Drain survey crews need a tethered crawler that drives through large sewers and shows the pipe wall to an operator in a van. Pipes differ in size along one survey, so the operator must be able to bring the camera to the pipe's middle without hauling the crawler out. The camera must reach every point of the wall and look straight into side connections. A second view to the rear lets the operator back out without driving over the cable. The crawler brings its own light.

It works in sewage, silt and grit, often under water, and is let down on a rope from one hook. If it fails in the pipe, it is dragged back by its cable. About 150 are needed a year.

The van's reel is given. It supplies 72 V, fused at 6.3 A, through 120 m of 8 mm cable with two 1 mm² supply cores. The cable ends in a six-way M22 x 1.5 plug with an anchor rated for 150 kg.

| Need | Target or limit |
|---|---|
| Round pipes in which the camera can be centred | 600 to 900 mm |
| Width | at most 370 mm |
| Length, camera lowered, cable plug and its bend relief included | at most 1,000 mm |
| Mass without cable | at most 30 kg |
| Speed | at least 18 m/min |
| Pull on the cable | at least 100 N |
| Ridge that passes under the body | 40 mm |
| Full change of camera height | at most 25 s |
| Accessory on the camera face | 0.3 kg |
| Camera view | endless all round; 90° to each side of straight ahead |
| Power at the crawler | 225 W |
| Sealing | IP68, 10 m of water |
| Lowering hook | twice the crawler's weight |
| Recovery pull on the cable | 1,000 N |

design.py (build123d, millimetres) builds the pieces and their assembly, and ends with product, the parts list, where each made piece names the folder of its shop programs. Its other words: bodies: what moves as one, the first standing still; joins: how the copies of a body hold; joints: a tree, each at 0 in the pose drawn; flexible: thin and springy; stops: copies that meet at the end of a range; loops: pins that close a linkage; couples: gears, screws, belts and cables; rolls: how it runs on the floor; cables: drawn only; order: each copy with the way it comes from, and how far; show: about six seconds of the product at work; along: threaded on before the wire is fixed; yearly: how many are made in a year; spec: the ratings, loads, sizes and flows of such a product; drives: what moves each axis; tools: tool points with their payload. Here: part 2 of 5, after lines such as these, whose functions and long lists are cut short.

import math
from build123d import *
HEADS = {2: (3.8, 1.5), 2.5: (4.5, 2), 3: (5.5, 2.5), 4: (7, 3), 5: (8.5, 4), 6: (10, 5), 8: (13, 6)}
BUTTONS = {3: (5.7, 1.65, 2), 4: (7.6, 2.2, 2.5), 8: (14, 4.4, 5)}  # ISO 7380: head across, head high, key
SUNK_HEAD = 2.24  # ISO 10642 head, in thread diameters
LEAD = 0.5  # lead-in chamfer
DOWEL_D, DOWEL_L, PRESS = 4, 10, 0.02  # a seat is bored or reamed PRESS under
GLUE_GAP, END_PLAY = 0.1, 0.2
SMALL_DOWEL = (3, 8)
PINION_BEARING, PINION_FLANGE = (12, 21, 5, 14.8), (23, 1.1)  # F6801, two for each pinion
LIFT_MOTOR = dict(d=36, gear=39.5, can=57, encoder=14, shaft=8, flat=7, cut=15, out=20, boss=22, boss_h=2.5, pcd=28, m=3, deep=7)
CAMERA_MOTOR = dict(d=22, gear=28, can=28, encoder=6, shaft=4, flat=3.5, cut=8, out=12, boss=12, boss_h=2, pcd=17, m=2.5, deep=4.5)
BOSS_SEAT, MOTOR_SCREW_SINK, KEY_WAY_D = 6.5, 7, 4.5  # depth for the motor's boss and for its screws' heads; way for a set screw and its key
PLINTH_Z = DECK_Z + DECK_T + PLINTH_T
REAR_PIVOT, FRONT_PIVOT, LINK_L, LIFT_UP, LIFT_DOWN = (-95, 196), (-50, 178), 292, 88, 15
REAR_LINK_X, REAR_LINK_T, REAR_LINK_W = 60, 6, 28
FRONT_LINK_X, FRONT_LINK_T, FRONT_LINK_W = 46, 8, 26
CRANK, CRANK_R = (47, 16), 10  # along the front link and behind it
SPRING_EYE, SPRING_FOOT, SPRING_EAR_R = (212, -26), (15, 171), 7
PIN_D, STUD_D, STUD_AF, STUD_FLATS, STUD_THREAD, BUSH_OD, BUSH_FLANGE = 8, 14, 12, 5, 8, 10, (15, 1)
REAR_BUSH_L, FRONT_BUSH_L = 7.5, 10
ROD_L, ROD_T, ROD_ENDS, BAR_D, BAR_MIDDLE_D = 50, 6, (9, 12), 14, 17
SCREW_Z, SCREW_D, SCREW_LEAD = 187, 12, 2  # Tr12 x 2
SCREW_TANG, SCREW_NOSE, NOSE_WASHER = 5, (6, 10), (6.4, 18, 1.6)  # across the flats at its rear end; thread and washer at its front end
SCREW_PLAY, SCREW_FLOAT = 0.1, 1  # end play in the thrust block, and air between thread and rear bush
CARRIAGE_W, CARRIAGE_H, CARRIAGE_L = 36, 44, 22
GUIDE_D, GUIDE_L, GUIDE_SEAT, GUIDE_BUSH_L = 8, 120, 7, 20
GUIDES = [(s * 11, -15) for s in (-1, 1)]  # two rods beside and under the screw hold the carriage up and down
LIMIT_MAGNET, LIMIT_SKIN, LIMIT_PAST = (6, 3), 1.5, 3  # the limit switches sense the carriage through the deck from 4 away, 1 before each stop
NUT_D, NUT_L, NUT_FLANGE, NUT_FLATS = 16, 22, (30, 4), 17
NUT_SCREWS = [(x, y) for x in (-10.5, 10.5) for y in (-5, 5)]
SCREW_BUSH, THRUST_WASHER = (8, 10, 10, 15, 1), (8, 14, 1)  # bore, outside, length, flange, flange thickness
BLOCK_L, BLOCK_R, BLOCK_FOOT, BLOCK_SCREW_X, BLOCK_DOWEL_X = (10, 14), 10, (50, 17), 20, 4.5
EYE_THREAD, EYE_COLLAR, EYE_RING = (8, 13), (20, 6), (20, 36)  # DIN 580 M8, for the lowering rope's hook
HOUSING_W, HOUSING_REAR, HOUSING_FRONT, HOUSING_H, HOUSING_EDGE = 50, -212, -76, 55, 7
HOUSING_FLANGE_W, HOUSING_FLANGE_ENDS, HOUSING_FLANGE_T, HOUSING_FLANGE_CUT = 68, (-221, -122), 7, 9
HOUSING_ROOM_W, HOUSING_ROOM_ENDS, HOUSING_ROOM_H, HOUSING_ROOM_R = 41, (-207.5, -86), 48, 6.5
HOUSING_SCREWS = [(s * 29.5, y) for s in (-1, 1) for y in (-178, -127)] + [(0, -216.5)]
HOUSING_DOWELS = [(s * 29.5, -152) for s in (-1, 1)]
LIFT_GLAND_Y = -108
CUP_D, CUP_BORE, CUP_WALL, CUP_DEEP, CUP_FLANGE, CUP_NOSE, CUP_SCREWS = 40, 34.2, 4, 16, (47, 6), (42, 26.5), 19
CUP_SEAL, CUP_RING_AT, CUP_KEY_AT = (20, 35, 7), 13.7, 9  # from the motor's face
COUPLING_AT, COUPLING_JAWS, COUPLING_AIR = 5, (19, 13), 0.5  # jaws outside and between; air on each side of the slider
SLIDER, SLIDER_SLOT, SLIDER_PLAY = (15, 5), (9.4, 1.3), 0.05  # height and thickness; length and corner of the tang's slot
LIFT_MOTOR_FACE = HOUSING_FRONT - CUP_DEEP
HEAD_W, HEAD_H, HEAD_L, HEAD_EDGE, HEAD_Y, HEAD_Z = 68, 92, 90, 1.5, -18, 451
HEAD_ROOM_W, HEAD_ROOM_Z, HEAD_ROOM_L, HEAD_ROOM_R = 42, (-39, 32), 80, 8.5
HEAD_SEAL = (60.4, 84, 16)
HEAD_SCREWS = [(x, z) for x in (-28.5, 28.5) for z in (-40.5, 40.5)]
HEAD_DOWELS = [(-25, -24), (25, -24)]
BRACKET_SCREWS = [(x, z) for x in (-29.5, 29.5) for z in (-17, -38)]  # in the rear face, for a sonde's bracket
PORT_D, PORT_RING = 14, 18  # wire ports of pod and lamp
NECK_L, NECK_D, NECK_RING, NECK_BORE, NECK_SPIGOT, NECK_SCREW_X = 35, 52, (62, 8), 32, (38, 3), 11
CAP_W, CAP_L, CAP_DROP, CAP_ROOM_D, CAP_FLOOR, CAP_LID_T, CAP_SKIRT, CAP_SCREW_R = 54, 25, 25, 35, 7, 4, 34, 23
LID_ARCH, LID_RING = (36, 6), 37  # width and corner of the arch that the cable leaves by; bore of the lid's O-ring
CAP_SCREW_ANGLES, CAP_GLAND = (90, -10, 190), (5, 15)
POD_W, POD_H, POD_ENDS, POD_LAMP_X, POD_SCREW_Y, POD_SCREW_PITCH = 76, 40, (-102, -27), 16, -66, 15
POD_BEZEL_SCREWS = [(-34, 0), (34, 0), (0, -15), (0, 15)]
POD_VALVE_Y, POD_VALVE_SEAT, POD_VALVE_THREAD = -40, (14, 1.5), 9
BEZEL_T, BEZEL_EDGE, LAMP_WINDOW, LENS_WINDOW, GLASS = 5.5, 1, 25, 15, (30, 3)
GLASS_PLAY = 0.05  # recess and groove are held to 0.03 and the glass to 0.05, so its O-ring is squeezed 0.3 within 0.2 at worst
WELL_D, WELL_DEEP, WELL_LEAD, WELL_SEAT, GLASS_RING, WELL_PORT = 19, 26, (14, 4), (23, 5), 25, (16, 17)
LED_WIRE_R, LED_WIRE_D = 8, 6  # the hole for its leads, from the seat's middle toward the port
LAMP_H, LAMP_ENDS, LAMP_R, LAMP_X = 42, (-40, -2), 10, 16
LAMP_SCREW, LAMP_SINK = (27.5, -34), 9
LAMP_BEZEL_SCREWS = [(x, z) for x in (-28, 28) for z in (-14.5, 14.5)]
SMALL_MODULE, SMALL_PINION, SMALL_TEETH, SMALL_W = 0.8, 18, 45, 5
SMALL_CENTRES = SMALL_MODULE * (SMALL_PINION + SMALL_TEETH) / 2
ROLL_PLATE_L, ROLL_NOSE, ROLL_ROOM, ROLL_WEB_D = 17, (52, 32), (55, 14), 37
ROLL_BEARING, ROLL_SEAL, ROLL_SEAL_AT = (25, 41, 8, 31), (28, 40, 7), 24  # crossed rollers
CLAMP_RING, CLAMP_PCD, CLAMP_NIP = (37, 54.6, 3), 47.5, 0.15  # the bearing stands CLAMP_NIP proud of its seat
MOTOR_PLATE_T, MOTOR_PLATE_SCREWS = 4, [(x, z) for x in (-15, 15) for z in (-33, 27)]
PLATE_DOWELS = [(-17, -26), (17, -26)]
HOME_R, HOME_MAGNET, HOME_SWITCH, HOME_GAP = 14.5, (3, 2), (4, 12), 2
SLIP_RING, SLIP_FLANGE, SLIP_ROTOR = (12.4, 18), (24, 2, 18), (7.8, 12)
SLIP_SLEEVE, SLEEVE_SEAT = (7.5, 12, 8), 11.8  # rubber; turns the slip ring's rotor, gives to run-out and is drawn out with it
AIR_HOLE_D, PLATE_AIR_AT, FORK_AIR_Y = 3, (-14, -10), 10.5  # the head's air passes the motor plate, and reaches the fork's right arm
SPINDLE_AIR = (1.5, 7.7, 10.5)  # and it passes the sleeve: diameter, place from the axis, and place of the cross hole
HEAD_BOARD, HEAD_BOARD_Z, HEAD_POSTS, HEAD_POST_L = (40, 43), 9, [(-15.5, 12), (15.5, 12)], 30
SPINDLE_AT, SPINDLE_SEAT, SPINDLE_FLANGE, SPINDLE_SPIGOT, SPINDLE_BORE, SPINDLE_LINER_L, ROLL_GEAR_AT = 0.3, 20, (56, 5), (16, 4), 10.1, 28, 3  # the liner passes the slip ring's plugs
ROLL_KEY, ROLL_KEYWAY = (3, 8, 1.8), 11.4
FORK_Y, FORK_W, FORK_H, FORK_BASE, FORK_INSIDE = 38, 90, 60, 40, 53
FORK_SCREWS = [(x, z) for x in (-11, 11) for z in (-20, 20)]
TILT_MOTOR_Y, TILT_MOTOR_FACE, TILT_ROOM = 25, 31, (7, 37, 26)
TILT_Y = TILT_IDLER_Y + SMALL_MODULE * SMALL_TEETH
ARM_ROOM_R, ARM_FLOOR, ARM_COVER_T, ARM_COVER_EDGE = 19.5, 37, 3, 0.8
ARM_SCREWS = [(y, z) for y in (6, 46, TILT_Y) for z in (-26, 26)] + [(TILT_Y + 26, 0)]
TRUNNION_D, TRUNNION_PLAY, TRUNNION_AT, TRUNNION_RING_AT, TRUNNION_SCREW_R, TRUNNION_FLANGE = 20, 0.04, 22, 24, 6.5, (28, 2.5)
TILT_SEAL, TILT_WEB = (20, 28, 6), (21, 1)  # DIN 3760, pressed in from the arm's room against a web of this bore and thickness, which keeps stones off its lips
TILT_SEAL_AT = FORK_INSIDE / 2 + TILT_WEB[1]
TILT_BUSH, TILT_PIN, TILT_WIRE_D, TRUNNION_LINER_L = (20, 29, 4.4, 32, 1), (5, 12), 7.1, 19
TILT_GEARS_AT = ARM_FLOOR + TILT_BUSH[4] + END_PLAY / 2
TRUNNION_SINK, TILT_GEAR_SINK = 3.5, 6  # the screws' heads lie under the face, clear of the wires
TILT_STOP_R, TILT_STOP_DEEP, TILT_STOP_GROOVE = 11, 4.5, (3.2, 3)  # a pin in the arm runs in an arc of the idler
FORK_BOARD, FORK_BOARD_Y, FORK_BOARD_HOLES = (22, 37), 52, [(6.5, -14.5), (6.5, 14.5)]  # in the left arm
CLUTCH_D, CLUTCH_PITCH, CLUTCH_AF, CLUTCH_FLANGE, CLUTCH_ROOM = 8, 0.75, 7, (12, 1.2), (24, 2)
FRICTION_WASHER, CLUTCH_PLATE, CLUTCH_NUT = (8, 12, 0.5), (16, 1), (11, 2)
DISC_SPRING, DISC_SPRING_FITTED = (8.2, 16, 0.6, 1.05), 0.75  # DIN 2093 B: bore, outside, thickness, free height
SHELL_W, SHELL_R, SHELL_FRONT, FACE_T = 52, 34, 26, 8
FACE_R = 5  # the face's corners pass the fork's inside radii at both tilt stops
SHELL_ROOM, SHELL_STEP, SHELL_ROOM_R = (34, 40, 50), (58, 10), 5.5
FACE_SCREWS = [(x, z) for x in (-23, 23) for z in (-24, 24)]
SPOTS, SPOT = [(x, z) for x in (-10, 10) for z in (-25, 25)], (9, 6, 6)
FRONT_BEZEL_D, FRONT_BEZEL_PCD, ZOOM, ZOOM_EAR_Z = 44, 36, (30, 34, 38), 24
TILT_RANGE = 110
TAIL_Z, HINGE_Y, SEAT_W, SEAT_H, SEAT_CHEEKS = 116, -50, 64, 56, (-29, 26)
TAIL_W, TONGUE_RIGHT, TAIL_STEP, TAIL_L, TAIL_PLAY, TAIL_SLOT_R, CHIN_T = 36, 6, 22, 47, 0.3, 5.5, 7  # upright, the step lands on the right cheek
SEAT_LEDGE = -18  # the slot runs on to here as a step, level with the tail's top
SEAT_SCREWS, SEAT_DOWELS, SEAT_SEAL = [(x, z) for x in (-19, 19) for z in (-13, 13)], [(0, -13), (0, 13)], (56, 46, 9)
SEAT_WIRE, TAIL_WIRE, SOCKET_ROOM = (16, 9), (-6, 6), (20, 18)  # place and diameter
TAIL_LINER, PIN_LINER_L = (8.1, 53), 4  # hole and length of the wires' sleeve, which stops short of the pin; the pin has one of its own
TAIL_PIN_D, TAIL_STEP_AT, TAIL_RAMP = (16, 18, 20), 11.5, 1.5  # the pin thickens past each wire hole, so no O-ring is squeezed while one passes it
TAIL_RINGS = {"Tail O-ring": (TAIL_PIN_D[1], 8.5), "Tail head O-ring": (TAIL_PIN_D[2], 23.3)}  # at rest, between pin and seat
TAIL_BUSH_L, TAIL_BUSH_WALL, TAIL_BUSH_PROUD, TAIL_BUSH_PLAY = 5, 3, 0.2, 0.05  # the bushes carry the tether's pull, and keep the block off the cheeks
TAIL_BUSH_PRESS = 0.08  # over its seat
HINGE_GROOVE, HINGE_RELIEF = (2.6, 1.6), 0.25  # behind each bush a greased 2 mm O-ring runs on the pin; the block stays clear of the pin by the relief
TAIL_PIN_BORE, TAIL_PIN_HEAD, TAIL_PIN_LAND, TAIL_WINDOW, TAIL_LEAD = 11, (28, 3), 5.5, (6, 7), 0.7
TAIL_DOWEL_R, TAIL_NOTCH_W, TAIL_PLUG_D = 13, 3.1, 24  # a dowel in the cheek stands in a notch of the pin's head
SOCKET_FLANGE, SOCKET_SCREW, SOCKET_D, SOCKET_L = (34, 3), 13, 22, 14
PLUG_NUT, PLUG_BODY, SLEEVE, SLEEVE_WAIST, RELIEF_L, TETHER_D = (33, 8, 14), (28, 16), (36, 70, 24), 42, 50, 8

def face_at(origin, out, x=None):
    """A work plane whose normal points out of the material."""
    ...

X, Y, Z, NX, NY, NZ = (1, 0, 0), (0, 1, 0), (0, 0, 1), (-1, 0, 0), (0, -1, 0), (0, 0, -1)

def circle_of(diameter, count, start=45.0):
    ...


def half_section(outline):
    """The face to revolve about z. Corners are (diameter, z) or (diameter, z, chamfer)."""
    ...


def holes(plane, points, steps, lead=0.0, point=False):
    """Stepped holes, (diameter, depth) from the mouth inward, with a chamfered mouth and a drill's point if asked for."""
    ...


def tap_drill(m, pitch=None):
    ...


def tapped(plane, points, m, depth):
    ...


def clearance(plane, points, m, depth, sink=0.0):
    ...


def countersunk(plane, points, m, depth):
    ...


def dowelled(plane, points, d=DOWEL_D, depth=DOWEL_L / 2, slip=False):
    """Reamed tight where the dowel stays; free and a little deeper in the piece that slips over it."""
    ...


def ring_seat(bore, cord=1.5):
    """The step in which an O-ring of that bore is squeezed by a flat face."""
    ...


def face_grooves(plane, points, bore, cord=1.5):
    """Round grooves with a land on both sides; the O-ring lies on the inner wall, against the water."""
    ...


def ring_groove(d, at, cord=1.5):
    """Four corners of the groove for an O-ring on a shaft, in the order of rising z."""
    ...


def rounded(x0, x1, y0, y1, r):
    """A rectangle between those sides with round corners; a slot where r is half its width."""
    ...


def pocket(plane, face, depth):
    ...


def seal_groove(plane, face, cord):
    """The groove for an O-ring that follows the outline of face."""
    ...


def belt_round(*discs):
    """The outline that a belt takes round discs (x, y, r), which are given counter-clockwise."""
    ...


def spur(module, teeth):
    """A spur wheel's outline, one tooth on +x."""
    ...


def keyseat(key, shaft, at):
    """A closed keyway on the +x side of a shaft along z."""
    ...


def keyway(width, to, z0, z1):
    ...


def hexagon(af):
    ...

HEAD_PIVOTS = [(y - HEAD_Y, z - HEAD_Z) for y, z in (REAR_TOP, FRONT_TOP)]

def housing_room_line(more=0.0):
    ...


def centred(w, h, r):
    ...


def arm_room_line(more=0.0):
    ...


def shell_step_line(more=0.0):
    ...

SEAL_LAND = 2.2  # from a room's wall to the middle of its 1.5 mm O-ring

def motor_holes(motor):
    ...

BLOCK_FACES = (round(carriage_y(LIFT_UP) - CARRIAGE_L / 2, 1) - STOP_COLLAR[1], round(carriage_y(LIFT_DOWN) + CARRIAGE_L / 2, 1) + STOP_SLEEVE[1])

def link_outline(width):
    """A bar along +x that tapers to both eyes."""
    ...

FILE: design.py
def make_front_link():
    x, y = SPRING_EYE
    with BuildPart() as link:
        with BuildSketch():
            add(link_outline(FRONT_LINK_W))
            add(belt_round((CRANK[0] - 32, 0, 5), (CRANK[0] + 45, 0, 5), (*CRANK, CRANK_R)))
            add(belt_round((x - 3, 0, SPRING_EAR_R), (x, y, SPRING_EAR_R), (x + 30, 0, 5)))
        extrude(amount=FRONT_LINK_T)
        side = face_at((0, 0, FRONT_LINK_T), Z)
        holes(side, [(0, 0), (LINK_L, 0)], [(BUSH_OD, FRONT_LINK_T)])
        holes(side, [CRANK], [(PIN_D, FRONT_LINK_T)])
        holes(side, [SPRING_EYE], [(5, FRONT_LINK_T)])
    return link.part


def make_push_rod():
    with BuildPart() as rod:
        extrude(belt_round((0, 0, ROD_ENDS[0]), (ROD_L, 0, ROD_ENDS[1])), amount=ROD_T, dir=Z)
        holes(face_at((0, 0, ROD_T), Z), [(0, 0)], [(BUSH_OD, ROD_T)])
        holes(face_at((0, 0, ROD_T), Z), [(ROD_L, 0)], [(BAR_D + 2, ROD_T)])
    return rod.part


def stud(link_x, bush):
    """A pivot that screws into rail or head block (its seat is z = 0) and holds a link off by its body."""
    body = link_x - BUSH_FLANGE[1] - HEAD_W / 2
    end, journal = body + bush + END_PLAY, PIN_D - 0.04
    with BuildPart() as part:
        revolve(half_section([(0, -STUD_THREAD), (6, -STUD_THREAD, 0.7), (6, -2), (4.6, -2), (4.6, 0), (STUD_D, 0, 0.3), (STUD_D, body, 0.3), (journal, body), (journal, end, LEAD), (0, end)]), Axis.Z)
        tapped(face_at((0, 0, end), Z), [(0, 0)], 4, 8.5)
        with Locations(*[(0, s * (STUD_AF / 2 + 1), body - STUD_FLATS / 2) for s in (-1, 1)]):
            Box(STUD_D, 2, STUD_FLATS, mode=Mode.SUBTRACT)  # for the spanner
    return part.part


def make_long_stud():
    return stud(REAR_LINK_X, REAR_BUSH_L)


def make_short_stud():
    return stud(FRONT_LINK_X, FRONT_BUSH_L)


def make_cross_bar():
    end = FRONT_LINK_X + FRONT_LINK_T - END_PLAY
    half = [(BAR_MIDDLE_D, CARRIAGE_W / 2, LEAD), (BAR_D - 0.04, CARRIAGE_W / 2), (BAR_D - 0.04, FRONT_LINK_X, 0.3), (PIN_D - 0.02, FRONT_LINK_X), (PIN_D - 0.02, end, LEAD), (0, end)]
    with BuildPart() as bar:
        revolve(half_section(half + [(c[0], -c[1], *c[2:]) for c in half[::-1]]), Axis.Z)
        for way in (-1, 1):
            tapped(face_at((0, 0, way * end), (0, 0, way)), [(0, 0)], 4, 8.5)
    return bar.part


def make_carriage():
    """The screw runs along z and y is up; it hangs on the guide rods, clear of the deck and its silt."""
    front = face_at((0, 0, CARRIAGE_L / 2), Z)
    with BuildPart() as carriage:
        extrude(centred(CARRIAGE_W, CARRIAGE_H, 3), amount=CARRIAGE_L / 2, both=True)
        holes(front, [(0, 0)], [(NUT_D + 0.05, CARRIAGE_L)], LEAD)
        holes(front, GUIDES, [(BUSH_OD, CARRIAGE_L)], LEAD)
        tapped(front, NUT_SCREWS, 3, 7)
        holes(face_at((CARRIAGE_W / 2, 0, 0), X), [(0, 0)], [(6, CARRIAGE_W)])
        holes(face_at((0, CARRIAGE_H / 2, 0), Y), [(0, 0)], [(EYE_THREAD[0], CARRIAGE_H / 2)])
        holes(face_at((0, -CARRIAGE_H / 2, 0), NY), [(0, 0)], [(LIMIT_MAGNET[0] + GLUE_GAP, LIMIT_MAGNET[1])])
    return carriage.part


def screw_block(length):
    """The screw runs along z; the foot is at -y, and z = 0 faces the carriage."""
    sole, inner = PLINTH_Z - SCREW_Z, face_at((0, 0, 0), NZ, NX)
    under = face_at((0, sole, length / 2), NY)
    with BuildPart() as block:
        with BuildSketch() as outline:
            Circle(BLOCK_R)
            with Locations((0, sole / 2)):
                Rectangle(2 * BLOCK_R, -sole)
            with Locations((0, sole + BLOCK_FOOT[1] / 2)):
                Rectangle(*BLOCK_FOOT)
            fillet([v for v in outline.vertices() if abs(v.Y - sole - BLOCK_FOOT[1]) < 0.01 and abs(v.X) < BLOCK_R + 1], 2.7)
        extrude(amount=length)
        holes(inner, [(0, 0)], [(SCREW_BUSH[1], length)], LEAD)
        holes(inner, GUIDES, [(GUIDE_D + PRESS, GUIDE_SEAT), (GUIDE_D - 0.2, GUIDE_SEAT + 0.6)], 0.3, point=True)
        clearance(under, [(-BLOCK_SCREW_X, 0), (BLOCK_SCREW_X, 0)], 5, BLOCK_FOOT[1])
        dowelled(under, [(-BLOCK_DOWEL_X, 0), (BLOCK_DOWEL_X, 0)], slip=True)
    return block.part


def make_screw_block():
    """At the rear; the screw floats in it."""
    return screw_block(BLOCK_L[0])


def make_thrust_block():
    """At the front; it alone holds the screw endways."""
    return screw_block(BLOCK_L[1])


CUP_HOLES = [(x, y) for x in (-CUP_SCREWS, CUP_SCREWS) for y in (-CUP_SCREWS, CUP_SCREWS)]


def make_lift_housing():
    """Its underside lies on z = 0; x and y are the deck's."""
    under, front = face_at((0, 0, 0), NZ, NX), face_at((0, HOUSING_FRONT, SCREW_Z - PLINTH_Z), Y)
    with BuildPart() as housing:
        with Locations((0, (HOUSING_REAR + HOUSING_FRONT) / 2, HOUSING_H / 2)):
            Box(HOUSING_W, HOUSING_FRONT - HOUSING_REAR, HOUSING_H)
        chamfer(housing.edges().group_by(Axis.Z)[-1].sort_by(Axis.Y)[:-1], HOUSING_EDGE)
        with BuildSketch() as flange:
            with Locations((0, sum(HOUSING_FLANGE_ENDS) / 2)):
                Rectangle(HOUSING_FLANGE_W, HOUSING_FLANGE_ENDS[1] - HOUSING_FLANGE_ENDS[0])
            chamfer(flange.vertices().group_by(Axis.Y)[0], HOUSING_FLANGE_CUT)
            with Locations((0, (HOUSING_REAR + HOUSING_FRONT) / 2)):
                Rectangle(HOUSING_W, HOUSING_FRONT - HOUSING_REAR)
            fillet([v for v in flange.vertices() if abs(v.Y - HOUSING_FLANGE_ENDS[1]) < 0.01 and abs(v.X) < HOUSING_W / 2 + 1], HOUSING_ROOM_R)
        extrude(amount=HOUSING_FLANGE_T)
        pocket(under, housing_room_line(), HOUSING_ROOM_H)
        seal_groove(under, housing_room_line(SEAL_LAND), 1.5)
        clearance(under, HOUSING_SCREWS, 4, HOUSING_FLANGE_T)
        holes(under, HOUSING_DOWELS, [(DOWEL_D + PRESS, HOUSING_FLANGE_T)], 0.3)
        holes(front, [(0, 0)], [(CUP_D, CUP_DEEP + 1)], 0.8)
        tapped(front, CUP_HOLES, 3, 7)
        holes(face_at((0, LIFT_GLAND_Y, HOUSING_H), Z), [(0, 0)], [(12, HOUSING_H - HOUSING_ROOM_H)])  # M12 x 1.5
    return housing.part


def make_motor_cup():
    """The lift motor's face lies on z = 0."""
    d, flange, (nose, end) = CUP_D - 0.05, CUP_DEEP + CUP_FLANGE[1], CUP_NOSE
    seal = end - CUP_SEAL[2] - 0.5
    with BuildPart() as cup:
        with BuildSketch(Plane.XY.offset(CUP_DEEP)):
            RectangleRounded(CUP_FLANGE[0], CUP_FLANGE[0], 4.5)
        extrude(amount=CUP_FLANGE[1])
        revolve(half_section([(0, 0), (d, 0, 1), *ring_groove(d, CUP_RING_AT), (d, CUP_DEEP), (nose, flange), (nose, end, 1), (0, end)]), Axis.Z)
        holes(face_at((0, 0, end), Z), [(0, 0)], [(CUP_SEAL[1], end - seal), (CUP_BORE, end - CUP_WALL), (LIFT_MOTOR["boss"] + 0.05, end)], LEAD)
        back = face_at((0, 0, 0), NZ)
        clearance(back, motor_holes(LIFT_MOTOR), 3, CUP_WALL)
        clearance(face_at((0, 0, flange), Z), CUP_HOLES, 3, CUP_FLANGE[1])
        holes(face_at((CUP_D / 2, 0, CUP_KEY_AT), X), [(0, 0)], [(KEY_WAY_D, CUP_D / 4)])
    return cup.part


COUPLING_END = BLOCK_FACES[0] - BLOCK_L[0] - SCREW_FLOAT
COUPLING_L, JAW_L, COUPLING_SET_SCREW = COUPLING_END - LIFT_MOTOR_FACE - COUPLING_AT, SLIDER[1] + 2 * COUPLING_AIR, CUP_KEY_AT - COUPLING_AT


def make_coupling():
    """The motor's half of an Oldham coupling. Its bore is blind, to keep the water out; the seal's track is hardened and ground."""
    d, bore, (jaws, gap), floor = CUP_SEAL[0], LIFT_MOTOR["shaft"], COUPLING_JAWS, COUPLING_L - JAW_L
    with BuildPart() as coupling:
        revolve(half_section([(0, 0), (d, 0, LEAD), (d, floor - 1), (jaws, floor), (jaws, COUPLING_L, LEAD), (0, COUPLING_L)]), Axis.Z)
        holes(face_at((0, 0, 0), NZ), [(0, 0)], [(bore, LIFT_MOTOR["out"] - COUPLING_AT + 0.5)], LEAD)
        holes(face_at((d / 2, 0, COUPLING_SET_SCREW), X), [(0, 0)], [(4, d / 2)])
        with Locations((0, 0, floor + JAW_L / 2)):
            Box(gap, d, JAW_L, mode=Mode.SUBTRACT)
    return coupling.part


def make_coupling_slider():
    """Slides along y between the coupling's jaws, and the screw's tang slides along x in it: only torque passes."""
    (high, thick), (slot, corner) = SLIDER, SLIDER_SLOT
    with BuildPart() as slider:
        extrude(centred(COUPLING_JAWS[1] - SLIDER_PLAY, high, corner), amount=thick)
        pocket(face_at((0, 0, thick), Z), centred(slot, SCREW_TANG + SLIDER_PLAY, corner), thick)
    return slider.part


# ---- Head

POD_PORT_Y, LAMP_PORT_Y = POD_ENDS[1] - WELL_PORT[1], LAMP_ENDS[1] - WELL_PORT[1]
POD_SCREWS = [(k * POD_SCREW_PITCH, POD_SCREW_Y) for k in (-1, 0, 1)]
LAMP_SCREWS = [(s * LAMP_SCREW[0], LAMP_SCREW[1]) for s in (-1, 1)]
NECK_SCREWS = [(s * NECK_SCREW_X, 0) for s in (-1, 1)]
CAP_SCREWS = [(CAP_SCREW_R * math.cos(math.radians(a)), CAP_SCREW_R * math.sin(math.radians(a))) for a in CAP_SCREW_ANGLES]


def head_outline():
    with BuildSketch(mode=Mode.PRIVATE) as outline:
        Rectangle(HEAD_W, HEAD_H)
        chamfer(outline.vertices(), HEAD_EDGE)
    return outline.sketch.face()


def head_room_line(more=0.0):
    """Seen from behind: x and z."""
    return rounded(-HEAD_ROOM_W / 2 - more, HEAD_ROOM_W / 2 + more, HEAD_ROOM_Z[0] - more, HEAD_ROOM_Z[1] + more, HEAD_ROOM_R + more)


def make_head_block():
    front, rear = face_at((0, 0, 0), Y, NX), face_at((0, -HEAD_L, 0), NY)
    top, under = face_at((0, 0, HEAD_H / 2), Z), face_at((0, 0, -HEAD_H / 2), NZ, NX)
    with BuildPart() as block:
        extrude(front * head_outline(), amount=HEAD_L, dir=NY)
        pocket(front, head_room_line(), HEAD_ROOM_L)
        seal_groove(front, centred(*HEAD_SEAL), 1.5)
        tapped(front, HEAD_SCREWS, 4, 9.5)
        dowelled(front, HEAD_DOWELS)
        holes(rear, [(0, 0)], [ring_seat(NECK_SPIGOT[0]), (NECK_SPIGOT[0], NECK_SPIGOT[1] + 0.2), (PORT_D, HEAD_L - HEAD_ROOM_L)])
        holes(rear, NECK_SCREWS, [(4, HEAD_L - HEAD_ROOM_L)])
        tapped(rear, BRACKET_SCREWS, 3, 7)
        for face, y in ((top, POD_PORT_Y), (under, LAMP_PORT_Y)):
            holes(face, [(0, y)], [(PORT_D, HEAD_H / 2)])
            face_grooves(face, [(0, y)], PORT_RING)
        tapped(top, POD_SCREWS, 3, 6)
        tapped(under, LAMP_SCREWS, 4, 8.5)
        for side in (-1, 1):
            tapped(face_at((side * HEAD_W / 2, 0, 0), (side, 0, 0)), [(y, side * z) for y, z in HEAD_PIVOTS], 6, STUD_THREAD + 1)
    return block.part


def make_neck():
    """Seats on the head block at z = 0 and carries the cap at z = NECK_L."""
    (spigot, long), (ring, wide) = NECK_SPIGOT, NECK_RING
    spigot -= 0.05
    with BuildPart() as neck:
        revolve(half_section([(NECK_BORE, -long, LEAD), (spigot, -long, LEAD), (spigot, 0), (ring, 0, LEAD), (ring, wide, 2), (NECK_D + 4, wide), (NECK_D + 4, NECK_L / 2, 1), (NECK_D, NECK_L / 2),
                              (NECK_D, NECK_L, LEAD), (spigot, NECK_L), (spigot, NECK_L + long, LEAD), (NECK_BORE, NECK_L + long, LEAD)]), Axis.Z)
    return neck.part


def cap_outline(drop):
    """Round above, square below."""
    corner = CAP_W / 2 - 2
    return belt_round((0, 0, CAP_W / 2), (-corner, 2 - drop, 2), (corner, 2 - drop, 2))


def make_cable_cap():
    """Seats on the neck at z = 0; y is up."""
    seat, back = face_at((0, 0, 0), NZ), face_at((0, 0, CAP_L), Z)
    with BuildPart() as cap:
        extrude(cap_outline(CAP_DROP), amount=CAP_L, dir=Z)
        holes(seat, [(0, 0)], [ring_seat(NECK_SPIGOT[0]), (NECK_SPIGOT[0], NECK_SPIGOT[1] + 0.2), (PORT_D, CAP_FLOOR)])
        holes(back, [(0, 0)], [(CAP_ROOM_D, CAP_L - CAP_FLOOR)])
        face_grooves(back, [(0, 0)], LID_RING)
        clearance(face_at((0, 0, CAP_FLOOR), Z), NECK_SCREWS, 4, CAP_FLOOR)
        tapped(back, CAP_SCREWS, 2.5, 7)
        holes(face_at((CAP_GLAND[0], -CAP_DROP, CAP_GLAND[1]), NY), [(0, 0)], [(12, CAP_DROP)])  # M12 x 1.5
    return cap.part


def make_cap_lid():
    """Two legs shield the gland, which looks out through the arch between them."""
    w, r = LID_ARCH
    with BuildPart() as lid:
        with BuildSketch():
            add(cap_outline(CAP_SKIRT))
            add(rounded(-w / 2, w / 2, -CAP_W, -CAP_DROP, r), mode=Mode.SUBTRACT)
        extrude(amount=CAP_LID_T, dir=Z)
        chamfer(lid.edges().group_by(Axis.Z)[-1], BEZEL_EDGE)
        countersunk(face_at((0, 0, CAP_LID_T), Z), CAP_SCREWS, 2.5, CAP_LID_T)
    return lid.part


def pod_outline():
    return centred(POD_W, POD_H, POD_H / 2)


def lamp_outline():
    """Round corners below; y is up."""
    x, y = HEAD_W / 2, LAMP_H / 2
    return belt_round((LAMP_R - x, LAMP_R - y, LAMP_R), (x - LAMP_R, LAMP_R - y, LAMP_R), (x - 2, y - 2, 2), (2 - x, y - 2, 2))


def lamp_seats(plane, x, wires):
    """Two seats, and holes of that depth for their leads; each window lies on the lands of its O-ring's groove."""
    holes(plane, [(-x, 0), (x, 0)], [WELL_SEAT])
    holes(plane, [(s * (x - LED_WIRE_R), 0) for s in (-1, 1)], [(LED_WIRE_D, wires)], point=True)
    face_grooves(plane, [(-x, 0), (x, 0)], GLASS_RING)


def make_pod():
    """Its axis is y; x and y are the head block's."""
    front, rear = face_at((0, POD_ENDS[1], 0), Y, NX), face_at((0, POD_ENDS[0], 0), NY)
    length = POD_ENDS[1] - POD_ENDS[0]
    with BuildPart() as pod:
        extrude(front * pod_outline(), amount=length, dir=NY)
        for end in (front, rear):
            lamp_seats(end, POD_LAMP_X, length / 2)
            tapped(end, POD_BEZEL_SCREWS, 2.5, 6)
        holes(rear, [(-POD_LAMP_X, 0)], [(WELL_D, WELL_DEEP), (WELL_LEAD[0], WELL_DEEP + WELL_LEAD[1])])  # for the rear camera and its lead
        under = face_at((0, 0, -POD_H / 2), NZ, NX)
        holes(under, [(0, POD_PORT_Y)], [(WELL_PORT[0], POD_H / 2 + WELL_D / 2)])
        holes(under, POD_SCREWS, [(3.5, POD_H)])
        holes(face_at((POD_W / 2, POD_VALVE_Y, 0), X), [(0, 0)], [POD_VALVE_SEAT, (8, POD_VALVE_SEAT[1] + POD_VALVE_THREAD), (tap_drill(8, 1), POD_W / 2 - POD_LAMP_X + LED_WIRE_R)], point=True)  # M8 x 1
    return pod.part


def make_lamp_housing():
    """Its axis is y; x and y are the head block's."""
    front = face_at((0, LAMP_ENDS[1], 0), Y, NX)
    with BuildPart() as lamp:
        extrude(front * lamp_outline(), amount=LAMP_ENDS[1] - LAMP_ENDS[0], dir=NY)
        lamp_seats(front, LAMP_X, WELL_PORT[1] + LED_WIRE_D)
        tapped(front, LAMP_BEZEL_SCREWS, 2.5, 6)
        holes(face_at((0, LAMP_PORT_Y, LAMP_H / 2), Z), [(0, 0)], [(WELL_PORT[0], LAMP_H / 2 + WELL_D / 2)])
        clearance(face_at((0, 0, -LAMP_H / 2), NZ, NX), LAMP_SCREWS, 4, LAMP_H, LAMP_SINK)
    return lamp.part


def bezel(outline, windows, screws):
    """Seats on z = 0 and presses each glass onto its O-ring."""
    with BuildPart() as part:
        extrude(outline, amount=BEZEL_T, dir=Z)
        chamfer(part.edges().group_by(Axis.Z)[-1], BEZEL_EDGE)
        for x, d in windows:
            holes(face_at((x, 0, 0), NZ), [(0, 0)], [(GLASS[0] + 0.4, GLASS[1] + GLASS_PLAY)])
            holes(face_at((x, 0, BEZEL_T), Z), [(0, 0)], [(d, BEZEL_T)], LEAD)
        countersunk(face_at((0, 0, BEZEL_T), Z), screws, 2.5, BEZEL_T)
    return part.part


def make_rear_bezel():
    return bezel(pod_outline(), [(-POD_LAMP_X, LENS_WINDOW), (POD_LAMP_X, LAMP_WINDOW)], POD_BEZEL_SCREWS)


def make_front_bezel():
    return bezel(pod_outline(), [(-POD_LAMP_X, LAMP_WINDOW), (POD_LAMP_X, LAMP_WINDOW)], POD_BEZEL_SCREWS)


def make_lamp_bezel():
    return bezel(lamp_outline(), [(-LAMP_X, LAMP_WINDOW), (LAMP_X, LAMP_WINDOW)], LAMP_BEZEL_SCREWS)


def make_camera_bezel():
    return bezel(Face(Wire.make_circle(FRONT_BEZEL_D / 2)), [(0, WELL_SEAT[0])], circle_of(FRONT_BEZEL_PCD, 4, 0))


# ---- Camera

def make_roll_housing():
    """Seats on the head block at z = 0; y is up."""
    back, (nose, end), room, deep = face_at((0, 0, 0), NZ, NX), ROLL_NOSE, ROLL_ROOM[0], ROLL_ROOM[1] + CLAMP_NIP
    with BuildPart() as housing:
        extrude(head_outline(), amount=ROLL_PLATE_L, dir=Z)
        revolve(half_section([(0, ROLL_PLATE_L), (nose, ROLL_PLATE_L), (nose, end, 1), (0, end)]), Axis.Z)
        holes(back, [(0, 0)], [(room, deep)])
        holes(back, [(0, -SMALL_CENTRES)], [(SMALL_MODULE * SMALL_PINION + 6, deep)])
        floor = face_at((0, 0, deep), NZ, NX)
        holes(floor, [(0, 0)], [(ROLL_BEARING[1], ROLL_BEARING[2] - CLAMP_NIP), (ROLL_WEB_D, end - deep)], LEAD)
        holes(face_at((0, 0, end), Z), [(0, 0)], [(ROLL_SEAL[1], end - ROLL_SEAL_AT)], LEAD)
        tapped(floor, circle_of(CLAMP_PCD, 4), 2.5, 6)
        tapped(back, MOTOR_PLATE_SCREWS, 3, 7)
        dowelled(back, HEAD_DOWELS, slip=True)
        dowelled(back, PLATE_DOWELS, SMALL_DOWEL[0], SMALL_DOWEL[1] / 2)
        clearance(face_at((0, 0, ROLL_PLATE_L), Z), HEAD_SCREWS, 4, ROLL_PLATE_L, 5)
    return housing.part


def make_clamp_ring():
    bore, d, t = CLAMP_RING
    with BuildPart() as ring:
        with BuildSketch():
            Circle(d / 2)
            Circle(bore / 2, mode=Mode.SUBTRACT)
        extrude(amount=t)
        countersunk(face_at((0, 0, t), Z), circle_of(CLAMP_PCD, 4), 2.5, t)
    return ring.part


SLIP_SCREWS = [(-SLIP_FLANGE[2] / 2, 0), (SLIP_FLANGE[2] / 2, 0)]


def make_motor_plate():
    """Lies on the roll housing at z = 0; motor and slip ring seat on its other face; y is up."""
    back, front = face_at((0, 0, MOTOR_PLATE_T), Z), face_at((0, -SMALL_CENTRES, 0), NZ)
    with BuildPart() as plate:
        extrude(head_room_line(-0.3), amount=MOTOR_PLATE_T)
        holes(back, [(0, -SMALL_CENTRES)], [(CAMERA_MOTOR["boss"] + 0.05, MOTOR_PLATE_T)], 0.3)
        holes(back, [(0, 0)], [(SLIP_ROTOR[0] + 2, MOTOR_PLATE_T)])
        countersunk(front, motor_holes(CAMERA_MOTOR), 2.5, MOTOR_PLATE_T)
        countersunk(back, MOTOR_PLATE_SCREWS, 3, MOTOR_PLATE_T)
        holes(back, SLIP_SCREWS, [(2.5, MOTOR_PLATE_T)])
        holes(back, HEAD_POSTS, [(3, MOTOR_PLATE_T)])
        holes(back, PLATE_DOWELS, [(SMALL_DOWEL[0] + PRESS, MOTOR_PLATE_T)])
        holes(back, [(0, HOME_R)], [(HOME_SWITCH[0] + GLUE_GAP, MOTOR_PLATE_T)])
        holes(back, [PLATE_AIR_AT], [(AIR_HOLE_D, MOTOR_PLATE_T)])
    return plate.part


ROLL_KEY_AT, GEAR_SEAT = (ROLL_GEAR_AT + ROLL_ROOM[1]) / 2, SPINDLE_SEAT - 0.03

def make_spindle():
    """z is measured from the head block's front face. The seal's track is hardened and ground."""
    bearing, (flange, thick), (spigot, long), sleeve = ROLL_ROOM[1], SPINDLE_FLANGE, SPINDLE_SPIGOT, SLEEVE_SEAT
    groove = [(GEAR_SEAT, ROLL_GEAR_AT - 1.3), (19, ROLL_GEAR_AT - 1.3), (19, ROLL_GEAR_AT), (GEAR_SEAT, ROLL_GEAR_AT)]  # DIN 471, 20 x 1.2
    with BuildPart() as spindle:
        revolve(half_section([(SPINDLE_BORE, SPINDLE_AT + SLIP_SLEEVE[2]), (sleeve, SPINDLE_AT + SLIP_SLEEVE[2]), (sleeve, SPINDLE_AT, 0.3), (GEAR_SEAT, SPINDLE_AT, 0.3), *groove,
                              (GEAR_SEAT, bearing + 0.2), (ROLL_BEARING[0], bearing + 0.2, LEAD), (ROLL_BEARING[0], bearing + ROLL_BEARING[2]), (ROLL_SEAL[0], bearing + ROLL_BEARING[2], LEAD),
                              (ROLL_SEAL[0], FORK_Y - thick), (flange, FORK_Y - thick, LEAD), (flange, FORK_Y, LEAD), (spigot - 0.05, FORK_Y), (spigot - 0.05, FORK_Y + long, LEAD), (SPINDLE_BORE, FORK_Y + long, 1)]), Axis.Z)
        countersunk(face_at((0, 0, FORK_Y - thick), NZ), FORK_SCREWS, 3, thick)
        keyseat(ROLL_KEY, SPINDLE_SEAT, ROLL_KEY_AT)
        air, out, cross = SPINDLE_AIR
        holes(face_at((-out, 0, SPINDLE_AT), NZ), [(0, 0)], [(air, cross + air / 2)], point=True)
        holes(face_at((-SPINDLE_SEAT / 2, 0, cross), NX), [(0, 0)], [(air, SPINDLE_SEAT / 2)])
    return spindle.part


def make_roll_gear():
    length = ROLL_ROOM[1] - ROLL_GEAR_AT
    with BuildPart() as gear:
        extrude(spur(SMALL_MODULE, SMALL_TEETH), amount=SMALL_W, dir=Z)
        revolve(half_section([(0, SMALL_W), (ROLL_SEAL[0], SMALL_W), (ROLL_SEAL[0], length, 0.3), (0, length)]), Axis.Z)
        holes(face_at((0, 0, length), Z), [(0, 0)], [(SPINDLE_SEAT, length)], LEAD)
        keyway(ROLL_KEY[0], ROLL_KEYWAY, 0, length)
        holes(face_at((0, HOME_R, 0), NZ), [(0, 0)], [(HOME_MAGNET[0] + GLUE_GAP, HOME_MAGNET[1])])
    return gear.part


def make_camera_pinion():
    """It can turn on its clutch's hub."""
    with BuildPart() as pinion:
        extrude(spur(SMALL_MODULE, SMALL_PINION), amount=SMALL_W, dir=Z)
        holes(face_at((0, 0, SMALL_W), Z), [(0, 0)], [(CLUTCH_D, SMALL_W)])
    return pinion.part


# Places in the clutch, from the pinion's face that looks at the motor
CLUTCH_PLATE_AT = -FRICTION_WASHER[2] - CLUTCH_PLATE[1]
CLUTCH_NUT_AT = CLUTCH_PLATE_AT - DISC_SPRING_FITTED - CLUTCH_NUT[1]
CLUTCH_START, CLUTCH_FLAT_AT, CLUTCH_FLATS_END, CLUTCH_SHOULDER = -4.6, -2.7, -0.2, SMALL_W + FRICTION_WASHER[2]


def d_bore():
    """Takes the camera motor's shaft."""
    d = CAMERA_MOTOR["shaft"] + 0.04
    with BuildSketch(mode=Mode.PRIVATE) as bore:
        Circle(d / 2)
        with Locations((CAMERA_MOTOR["flat"] + 0.04, 0)):
            Rectangle(d, d, mode=Mode.SUBTRACT)
    return bore.sketch.face()


def make_clutch_hub():
    """M8 x 0.75 for the nut; two flats keep the plate from turning it."""
    (flange, thick), journal = CLUTCH_FLANGE, CLUTCH_D - 0.04
    end, flats = CLUTCH_SHOULDER + thick, CLUTCH_FLATS_END - CLUTCH_START
    with BuildPart() as hub:
        revolve(half_section([(0, CLUTCH_START), (journal, CLUTCH_START, 0.3), (journal, CLUTCH_SHOULDER), (flange, CLUTCH_SHOULDER), (flange, end, 0.3), (0, end)]), Axis.Z)
        pocket(face_at((0, 0, end), Z), d_bore(), end - CLUTCH_START)
        holes(face_at((0, 0, CLUTCH_START), NZ), [(0, 0)], [(CAMERA_MOTOR["shaft"] + 0.2, CLUTCH_FLAT_AT - CLUTCH_START)])
        with Locations(*[(0, s * (CLUTCH_AF + CLUTCH_D) / 2, CLUTCH_START + flats / 2) for s in (-1, 1)]):
            Box(CLUTCH_D, CLUTCH_D, flats, mode=Mode.SUBTRACT)
    return hub.part


def make_clutch_plate():
    (d, thick), play = CLUTCH_PLATE, 0.2
    with BuildPart() as plate:
        with BuildSketch(mode=Mode.PRIVATE) as hole:
            Circle((CLUTCH_D + play) / 2)
            Rectangle(d, CLUTCH_AF + play, mode=Mode.INTERSECT)
        with BuildSketch():
            Circle(d / 2)
            add(hole.sketch, mode=Mode.SUBTRACT)
        extrude(amount=thick)
    return plate.part


def make_tilt_idler():
    """The ends of the arc in its inner face are the tilt's stops; it is meshed with the stop pin in the arc's middle and the camera straight ahead."""
    start, end = ARM_FLOOR + END_PLAY / 2 - TILT_GEARS_AT, (FORK_W - END_PLAY) / 2 - TILT_GEARS_AT
    with BuildPart() as idler:
        extrude(spur(SMALL_MODULE, SMALL_TEETH), amount=SMALL_W, dir=Z)
        revolve(half_section([(0, start), (12, start), (12, end), (0, end)]), Axis.Z)
        holes(face_at((0, 0, end), Z), [(0, 0)], [(TILT_PIN[0] + 0.04, end - start)], 0.3)
        with BuildSketch():
            SlotArc(Edge.make_circle(TILT_STOP_R, start_angle=90 - TILT_RANGE, end_angle=90 + TILT_RANGE), TILT_STOP_GROOVE[0])
        extrude(amount=TILT_STOP_GROOVE[1], dir=Z, mode=Mode.SUBTRACT)
    return idler.part


def arm_outline():
    return belt_round((3, FORK_H / 2 - 3, 3), (3, 3 - FORK_H / 2, 3), (TILT_Y, 0, FORK_H / 2))


def make_fork():
    """Seats on the spindle at y = 0; the tilt axis runs along x."""
    rear, half = face_at((0, 0, 0), NY), FORK_W / 2
    with BuildPart() as fork:
        extrude(Plane.YZ * arm_outline(), amount=half, both=True)
        pocket(face_at((0, 0, FORK_H / 2), Z), rounded(-FORK_INSIDE / 2, FORK_INSIDE / 2, FORK_BASE, 2 * TILT_Y, 1 + FORK_INSIDE / 10), FORK_H)
        for side in (-1, 1):
            wall, floor = face_at((side * half, 0, 0), (side, 0, 0)), face_at((side * ARM_FLOOR, 0, 0), (side, 0, 0))
            pocket(wall, arm_room_line(), half - ARM_FLOOR)
            seal_groove(wall, arm_room_line(SEAL_LAND), 1.5)
            tapped(wall, ARM_SCREWS, 2.5, 6)
            holes(floor, [(TILT_Y, 0)], [(TILT_BUSH[1], ARM_FLOOR - TILT_SEAL_AT - TILT_SEAL[2]), (TILT_SEAL[1], ARM_FLOOR - TILT_SEAL_AT), (TILT_WEB[0], ARM_FLOOR - FORK_INSIDE / 2)], 0.3)
        left, right = face_at((-ARM_FLOOR, 0, 0), NX), face_at((ARM_FLOOR, TILT_MOTOR_Y, 0), X)
        pocket(left, rounded(*TILT_ROOM[:2], -TILT_ROOM[2] / 2, TILT_ROOM[2] / 2, HEAD_ROOM_R), ARM_FLOOR + TILT_MOTOR_FACE)
        tapped(left, [(FORK_BOARD_Y + y, z) for y, z in FORK_BOARD_HOLES], 3, 5.5)
        holes(right, [(0, 0)], [CLUTCH_ROOM, (CAMERA_MOTOR["boss"] + 0.05, ARM_FLOOR - TILT_MOTOR_FACE)])
        countersunk(right.offset(-CLUTCH_ROOM[1]), motor_holes(CAMERA_MOTOR), 2.5, ARM_FLOOR - TILT_MOTOR_FACE)
        holes(right, [(FORK_AIR_Y - TILT_MOTOR_Y, 0)], [(AIR_HOLE_D, ARM_FLOOR - TILT_MOTOR_FACE)])
        dowelled(right, [(SMALL_CENTRES, 0)], TILT_PIN[0], 5.5)
        dowelled(right, [(SMALL_CENTRES, TILT_STOP_R)], SMALL_DOWEL[0], TILT_STOP_DEEP)
        holes(rear, [(0, 0)], [ring_seat(SPINDLE_SPIGOT[0]), (SPINDLE_SPIGOT[0], TILT_ROOM[0] + 1)])
        tapped(rear, FORK_SCREWS, 3, 8)
    return fork.part


def make_arm_cover():
    with BuildPart() as cover:
        extrude(arm_outline(), amount=ARM_COVER_T, dir=Z)
        chamfer(cover.edges().group_by(Axis.Z)[-1], ARM_COVER_EDGE)
        countersunk(face_at((0, 0, ARM_COVER_T), Z), ARM_SCREWS, 2.5, ARM_COVER_T)
    return cover.part


TRUNNION_SCREWS = [(0, -TRUNNION_SCREW_R), (0, TRUNNION_SCREW_R)]
TRUNNION_L = TILT_GEARS_AT - TRUNNION_AT


def make_tilt_bush():
    """Carries the trunnion, on the dry side of its seal; the flange seats at z = 0."""
    bore, d, length, flange, thick = TILT_BUSH
    bore, d = bore + 2 * PRESS, d + 2 * PRESS  # as turned; pressing closes both
    with BuildPart() as bush:
        revolve(half_section([(bore, thick - length), (d, thick - length, 0.3), (d, 0), (flange, 0), (flange, thick), (bore, thick, LEAD)]), Axis.Z)
    return bush.part


def trunnion_shank():
    """Its O-ring is at rest in the shell; the lip seal's track is hardened and plunge ground."""
    d = TRUNNION_D - TRUNNION_PLAY
    return half_section([(0, 0), (d, 0, LEAD), *ring_groove(d, TRUNNION_RING_AT - TRUNNION_AT), (d, TRUNNION_L), (0, TRUNNION_L)])


def make_tilt_gear():
    """The right trunnion and its wheel are one piece."""
    with BuildPart() as gear:
        revolve(trunnion_shank(), Axis.Z)
        extrude(Plane.XY.offset(TRUNNION_L) * spur(SMALL_MODULE, SMALL_TEETH), amount=SMALL_W, dir=Z)
        clearance(face_at((0, 0, TRUNNION_L + SMALL_W), Z), TRUNNION_SCREWS, 2.5, TRUNNION_L + SMALL_W, TILT_GEAR_SINK)
    return gear.part


def make_hollow_trunnion():
    d, t = TRUNNION_FLANGE
    with BuildPart() as trunnion:
        revolve(trunnion_shank(), Axis.Z)
        revolve(half_section([(0, TRUNNION_L), (d, TRUNNION_L), (d, TRUNNION_L + t, LEAD), (0, TRUNNION_L + t)]), Axis.Z)
        top = face_at((0, 0, TRUNNION_L + t), Z)
        holes(top, [(0, 0)], [(TILT_WIRE_D, TRUNNION_L + t)])
        clearance(top, TRUNNION_SCREWS, 2.5, TRUNNION_L + t, TRUNNION_SINK)
    return trunnion.part


ZOOM_SCREWS = [(0, -ZOOM_EAR_Z), (0, ZOOM_EAR_Z)]


def make_camera_shell():
    """The tilt axis is x; it looks along y."""
    front, (w, h, deep) = face_at((0, SHELL_FRONT, 0), Y, NX), SHELL_ROOM
    with BuildPart() as shell:
        with BuildSketch(Plane.YZ):
            Circle(SHELL_R)
            with Locations((SHELL_FRONT / 2, 0)):
                Rectangle(SHELL_FRONT, 2 * SHELL_R)
            with Locations((SHELL_FRONT + SHELL_R / 2, 0)):
                Rectangle(SHELL_R, 2 * SHELL_R, mode=Mode.SUBTRACT)
        extrude(amount=SHELL_W / 2, both=True)
        pocket(front, shell_step_line(), SHELL_STEP[1])
        pocket(front, centred(w, h, SHELL_ROOM_R), deep)
        seal_groove(front, shell_step_line(SEAL_LAND - 0.2), 1.5)
        tapped(front, FACE_SCREWS, 2.5, 7.5)
        tapped(front.offset(-SHELL_STEP[1]), ZOOM_SCREWS, 2.5, 7)
        for side in (-1, 1):
            wall = face_at((side * SHELL_W / 2, 0, 0), (side, 0, 0))
            holes(wall, [(0, 0)], [(TRUNNION_D, SHELL_W / 2 - TRUNNION_AT)], LEAD)
            holes(wall, TRUNNION_SCREWS, [(2.5, SHELL_W / 2)])
        holes(face_at((-SHELL_W / 2, 0, 0), NX), [(0, 0)], [(TILT_WIRE_D, SHELL_W / 2)])
    return shell.part


def make_camera_face():
    """Seats on the shell at z = 0; y is up."""
    front = face_at((0, 0, FACE_T), Z)
    with BuildPart() as plate:
        extrude(centred(SHELL_W, 2 * SHELL_R, FACE_R), amount=FACE_T)
        holes(front, [(0, 0)], [(WELL_SEAT[0], FACE_T)])
        face_grooves(front, [(0, 0)], GLASS_RING)
        holes(front, SPOTS, [(SPOT[0] + 0.1, SPOT[1]), (SPOT[2], FACE_T)])
        tapped(front, circle_of(FRONT_BEZEL_PCD, 4, 0), 2.5, 5.2)
        countersunk(front, FACE_SCREWS, 2.5, FACE_T)
    return plate.part


# ---- Tail

SOCKET_SCREWS = [(x, z) for x in (-SOCKET_SCREW, SOCKET_SCREW) for z in (-SOCKET_SCREW, SOCKET_SCREW)]
TAIL_BUSH_SEAT = TAIL_BUSH_L - TAIL_BUSH_PROUD
HINGE_SIDES = {"Left": (TAIL_PIN_D[0], -TAIL_W / 2, NX), "Right": (TAIL_PIN_D[1], TONGUE_RIGHT, X)}  # the pin there, the block's face, and its way out


def make_tail_seat():
    """The thick right cheek carries the wires; the chin holds the tail level."""
    r, (left, right), base = TAIL_W / 2, SEAT_CHEEKS, face_at((0, 0, 0), Y, NX)
    chin, end = -r - CHIN_T, HINGE_Y - r
    with BuildPart() as seat:
        with BuildSketch(Plane.YZ):
            add(belt_round((HINGE_Y, 0, r), (end + 4, chin + 4, 4), (-1, 1 - SEAT_H / 2, 1), (-1, SEAT_H / 2 - 1, 1)))
        extrude(amount=SEAT_W / 2, both=True)
        with BuildSketch():
            Polygon((-SEAT_W / 2, 0), (left, HINGE_Y + r), (left, end), (right, end), (right, HINGE_Y + r), (SEAT_W / 2, 0), align=None)
        extrude(amount=SEAT_H, both=True, mode=Mode.INTERSECT)
        pocket(face_at((0, 0, SEAT_H), Z), rounded(-r - TAIL_PLAY, TONGUE_RIGHT + TAIL_PLAY, 2 * end, HINGE_Y + r + TAIL_SLOT_R, TAIL_SLOT_R), SEAT_H + r)
        pocket(face_at((0, 0, SEAT_H), Z), rounded(-r - TAIL_PLAY, TONGUE_RIGHT + TAIL_PLAY, HINGE_Y, SEAT_LEDGE, TAIL_SLOT_R), SEAT_H - r)
        for d, mouth, bottom in zip(TAIL_PIN_D, (-r - TAIL_PLAY, TAIL_STEP_AT, right), (left, 0, TAIL_STEP_AT)):
            holes(face_at((mouth, HINGE_Y, 0), X), [(0, 0)], [(d, mouth - bottom)], TAIL_LEAD)
        dowelled(face_at((right, HINGE_Y, 0), X), [(0, -TAIL_DOWEL_R)], SMALL_DOWEL[0], SMALL_DOWEL[1] - TAIL_PIN_HEAD[1])
        holes(base, [(-SEAT_WIRE[0], 0)], [(TAIL_LINER[0], -HINGE_Y)])
        seal_groove(base, centred(*SEAT_SEAL), 2)
        tapped(base, SEAT_SCREWS, 5, 12.5)
        dowelled(base, SEAT_DOWELS, slip=True)
    return seat.part


def make_tail_block():
    """The hinge is x; the tether's socket seats on its rear face."""
    r, rear = TAIL_W / 2, face_at((0, -TAIL_L, 0), NY)
    with BuildPart() as block:
        with BuildSketch(Plane.YZ):
            Circle(r)
            with Locations((-TAIL_L / 2, 0)):
                Rectangle(TAIL_L, TAIL_W)
        extrude(amount=r, both=True)
        with Locations((TONGUE_RIGHT, -TAIL_STEP, 0)):
            Box(r, 2 * TAIL_W, TAIL_W, align=(Align.MIN, Align.MIN, Align.CENTER), mode=Mode.SUBTRACT)
        chamfer(block.edges().filter_by(Axis.X).group_by(Axis.Y)[0], 1)
        for d, x, out in HINGE_SIDES.values():
            holes(face_at((x, 0, 0), out), [(0, 0)], [(d + 2 * TAIL_BUSH_WALL, TAIL_BUSH_SEAT), (d + 2 * HINGE_GROOVE[1], TAIL_BUSH_SEAT + HINGE_GROOVE[0]), (d + 2 * HINGE_RELIEF, abs(x - TAIL_WIRE[0]))], 0.3)
        holes(rear, [(0, 0)], [ring_seat(SOCKET_ROOM[0]), SOCKET_ROOM])
        holes(rear.offset(3 - SOCKET_ROOM[1]), [(TAIL_WIRE[0], 0)], [(TAIL_WIRE[1], TAIL_L - SOCKET_ROOM[1] + 3)])
        tapped(rear, SOCKET_SCREWS, 3, 8)
    return block.part


def tail_bush(pin):
    """Pressed into the block, with z = 0 against the shoulder, where it closes the O-ring's groove."""
    bore, d = pin + TAIL_BUSH_PLAY + TAIL_BUSH_PRESS, pin + 2 * TAIL_BUSH_WALL + TAIL_BUSH_PRESS  # as turned; pressing closes both
    with BuildPart() as bush:
        revolve(half_section([(bore, 0), (d, 0, 0.3), (d, TAIL_BUSH_L), (bore, TAIL_BUSH_L, 0.3)]), Axis.Z)
    return bush.part


def make_left_tail_bush():
    return tail_bush(TAIL_PIN_D[0])


def make_right_tail_bush():
    return tail_bush(TAIL_PIN_D[1])


TAIL_PLUG_THREAD = 7


def make_tail_pin():
    """Hollow, along z, which is x of the product; wires come in at +x and leave by the window, which spans the tail's swing."""
    (left, right), (head, thick), (tip, d, land) = SEAT_CHEEKS, TAIL_PIN_HEAD, (bore - 0.03 for bore in TAIL_PIN_D)
    ramp, (inner, outer) = TONGUE_RIGHT - TAIL_BUSH_SEAT - HINGE_GROOVE[0], (at for _, at in TAIL_RINGS.values())
    shank = [(tip, left + 0.2, 1), (tip, ramp - TAIL_RAMP), (d, ramp), *ring_groove(d, inner), (d, right - TAIL_PIN_LAND), (land, right - TAIL_PIN_LAND, LEAD), *ring_groove(land, outer), (land, right)]
    with BuildPart() as pin:
        revolve(half_section([(0, right + thick), (0, right - 4), (TAIL_PIN_BORE, right - 4), (TAIL_PIN_BORE, left + TAIL_PLUG_THREAD + 2), (12, left + TAIL_PLUG_THREAD + 2), (12, left + 0.2),
                              *shank, (head, right), (head, right + thick, 1)]), Axis.Z)  # M12 x 1
        holes(face_at((d / 2, 0, SEAT_WIRE[0]), X), [(0, 0)], [(TAIL_LINER[0], d / 2)])
        with Locations(Location((0, 0, TAIL_WIRE[0]), (0, 0, 135)) * Pos(TAIL_PIN_D[1] / 2, 0)):
            Box(2 * TAIL_WINDOW[1], d, TAIL_WINDOW[0], mode=Mode.SUBTRACT)
        pocket(face_at((0, 0, right + thick), Z, NY), rounded(TAIL_DOWEL_R - TAIL_NOTCH_W / 2, head, -TAIL_NOTCH_W / 2, TAIL_NOTCH_W / 2, TAIL_NOTCH_W / 2), thick)
    return pin.part


def make_plug_sleeve():
    """Screws over the plug's body (M28 x 1.5) and carries the bend relief."""
    (d, length, end), (bore, deep) = SLEEVE, PLUG_BODY
    core, waist = bore - 1.5, SLEEVE_WAIST
    with BuildPart() as sleeve:
        revolve(half_section([(bore, 0), (d, 0, 1), (d, waist), (end, length, LEAD), (end - 6, length, LEAD), (end - 6, waist), (core, waist), (core, deep + 2.5), (bore, deep + 2.5)]), Axis.Z)
    return sleeve.part


# ---- Standard parts and bought units

def turned(outline):
    with BuildPart() as part:
        revolve(half_section(outline), Axis.Z)
    return part.part


def socketed(outline, top, key, deep):
    with BuildPart() as screw:
        revolve(half_section(outline), Axis.Z)
        pocket(face_at((0, 0, top), Z), hexagon(key), deep)
    return screw.part


def make_cap_screw(m, length):
    head, key = HEADS[m]
    return socketed([(0, -length), (m, -length, 0.12 * m), (m, 0), (head, 0), (head, m, 0.1 * m), (0, m)], m, key, 0.55 * m)


def make_sunk_screw(m, length):
    return socketed([(0, -length), (m, -length, 0.1 * m), (m, -(SUNK_HEAD - 1) * m / 2), (SUNK_HEAD * m, 0), (0, 0)], 0, 0.62 * m, 0.44 * m)


def make_button_screw(m, length):
    head, high, key = BUTTONS[m]
    return socketed([(0, -length), (m, -length, 0.12 * m), (m, 0), (head, 0), (head, 0.15 * high), (0.87 * head, 0.55 * high), (0.66 * head, 0.86 * high), (0.45 * head, high), (0, high)], high, key, 0.6 * high)


def make_set_screw(m, length):
    return socketed([(0, -length), (m, -length, 0.12 * m), (m, 0), (0, 0)], 0, m / 2, m / 2)


SHOULDERS = {6: (5, 8, 10, 4.5), 8: (6, 9, 13, 5.5)}  # thread, its length, head across, head high


def make_shoulder_screw(d, length):
    """It seats at z = 0."""
    (m, deep, head, high), top = SHOULDERS[d], length + 0.25
    return socketed([(0, -deep), (m, -deep, 0.6), (m, 0), (d - 0.03, 0), (d - 0.03, top), (head, top), (head, top + high, 0.5), (0, top + high)], top + high, d / 2, 0.55 * high)


def make_dowel(d, length):
    return turned([(0, 0), (d, 0, 0.1 * d), (d, length, 0.1 * d), (0, length)])


def make_tube(bore, d, length):
    return turned([(bore, 0), (d, 0), (d, length), (bore, length)])


def make_shim(size):
    return make_tube(size[0] + 0.1, *size[1:])


def make_disc_spring():
    """As it is when free; its rim seats at z = 0."""
    bore, d, thick, high = DISC_SPRING
    return turned([(d, 0), (d, thick), (bore, high), (bore, high - thick)])


def make_clutch_nut():
    d, thick = CLUTCH_NUT
    with BuildPart() as nut:
        add(make_tube(CLUTCH_D, d, thick))
        with Locations(*[(s * d / 2, 0, 0) for s in (-1, 1)]):
            Box(d - CLUTCH_D + 1, 1.2, 1.4, mode=Mode.SUBTRACT)  # for the key
    return nut.part


def make_liner(hole, wall, length):
    return make_tube(hole - GLUE_GAP - 2 * wall, hole - GLUE_GAP, length)


def make_flanged_bush(bore, d, length, flange, thick, play=0.04):
    """The flange's underside seats at z = 0."""
    return turned([(bore + play, thick - length), (d, thick - length, 0.3), (d, 0), (flange, 0), (flange, thick), (bore + play, thick)])


def make_lock_nut():
    """ISO 7040 M6."""
    m = SCREW_NOSE[0]
    with BuildPart() as nut:
        extrude(hexagon(10), amount=5.2, dir=Z)
        revolve(half_section([(0, 5.2), (9.4, 5.2), (9.4, 7, 0.7), (0, 7)]), Axis.Z)
        holes(face_at((0, 0, 0), NZ), [(0, 0)], [(m, 7)])
    return nut.part


def make_inner_ring(bearing):
    return make_tube(bearing[0], bearing[3], bearing[2])


def make_outer_ring(bearing):
    _, d, w, ring = bearing
    land = d - (d - ring) / 3
    return turned([(ring + 0.1, 0.3), (land, 0.3), (land, 0), (d, 0, 0.2), (d, w, 0.2), (land, w), (land, w - 0.3), (ring + 0.1, w - 0.3)])


def make_flanged_race():
    """The flange lies at z = 0."""
    with BuildPart() as race:
        add(make_outer_ring(PINION_BEARING))
        add(make_tube(PINION_BEARING[1] - 1, *PINION_FLANGE))
    return race.part
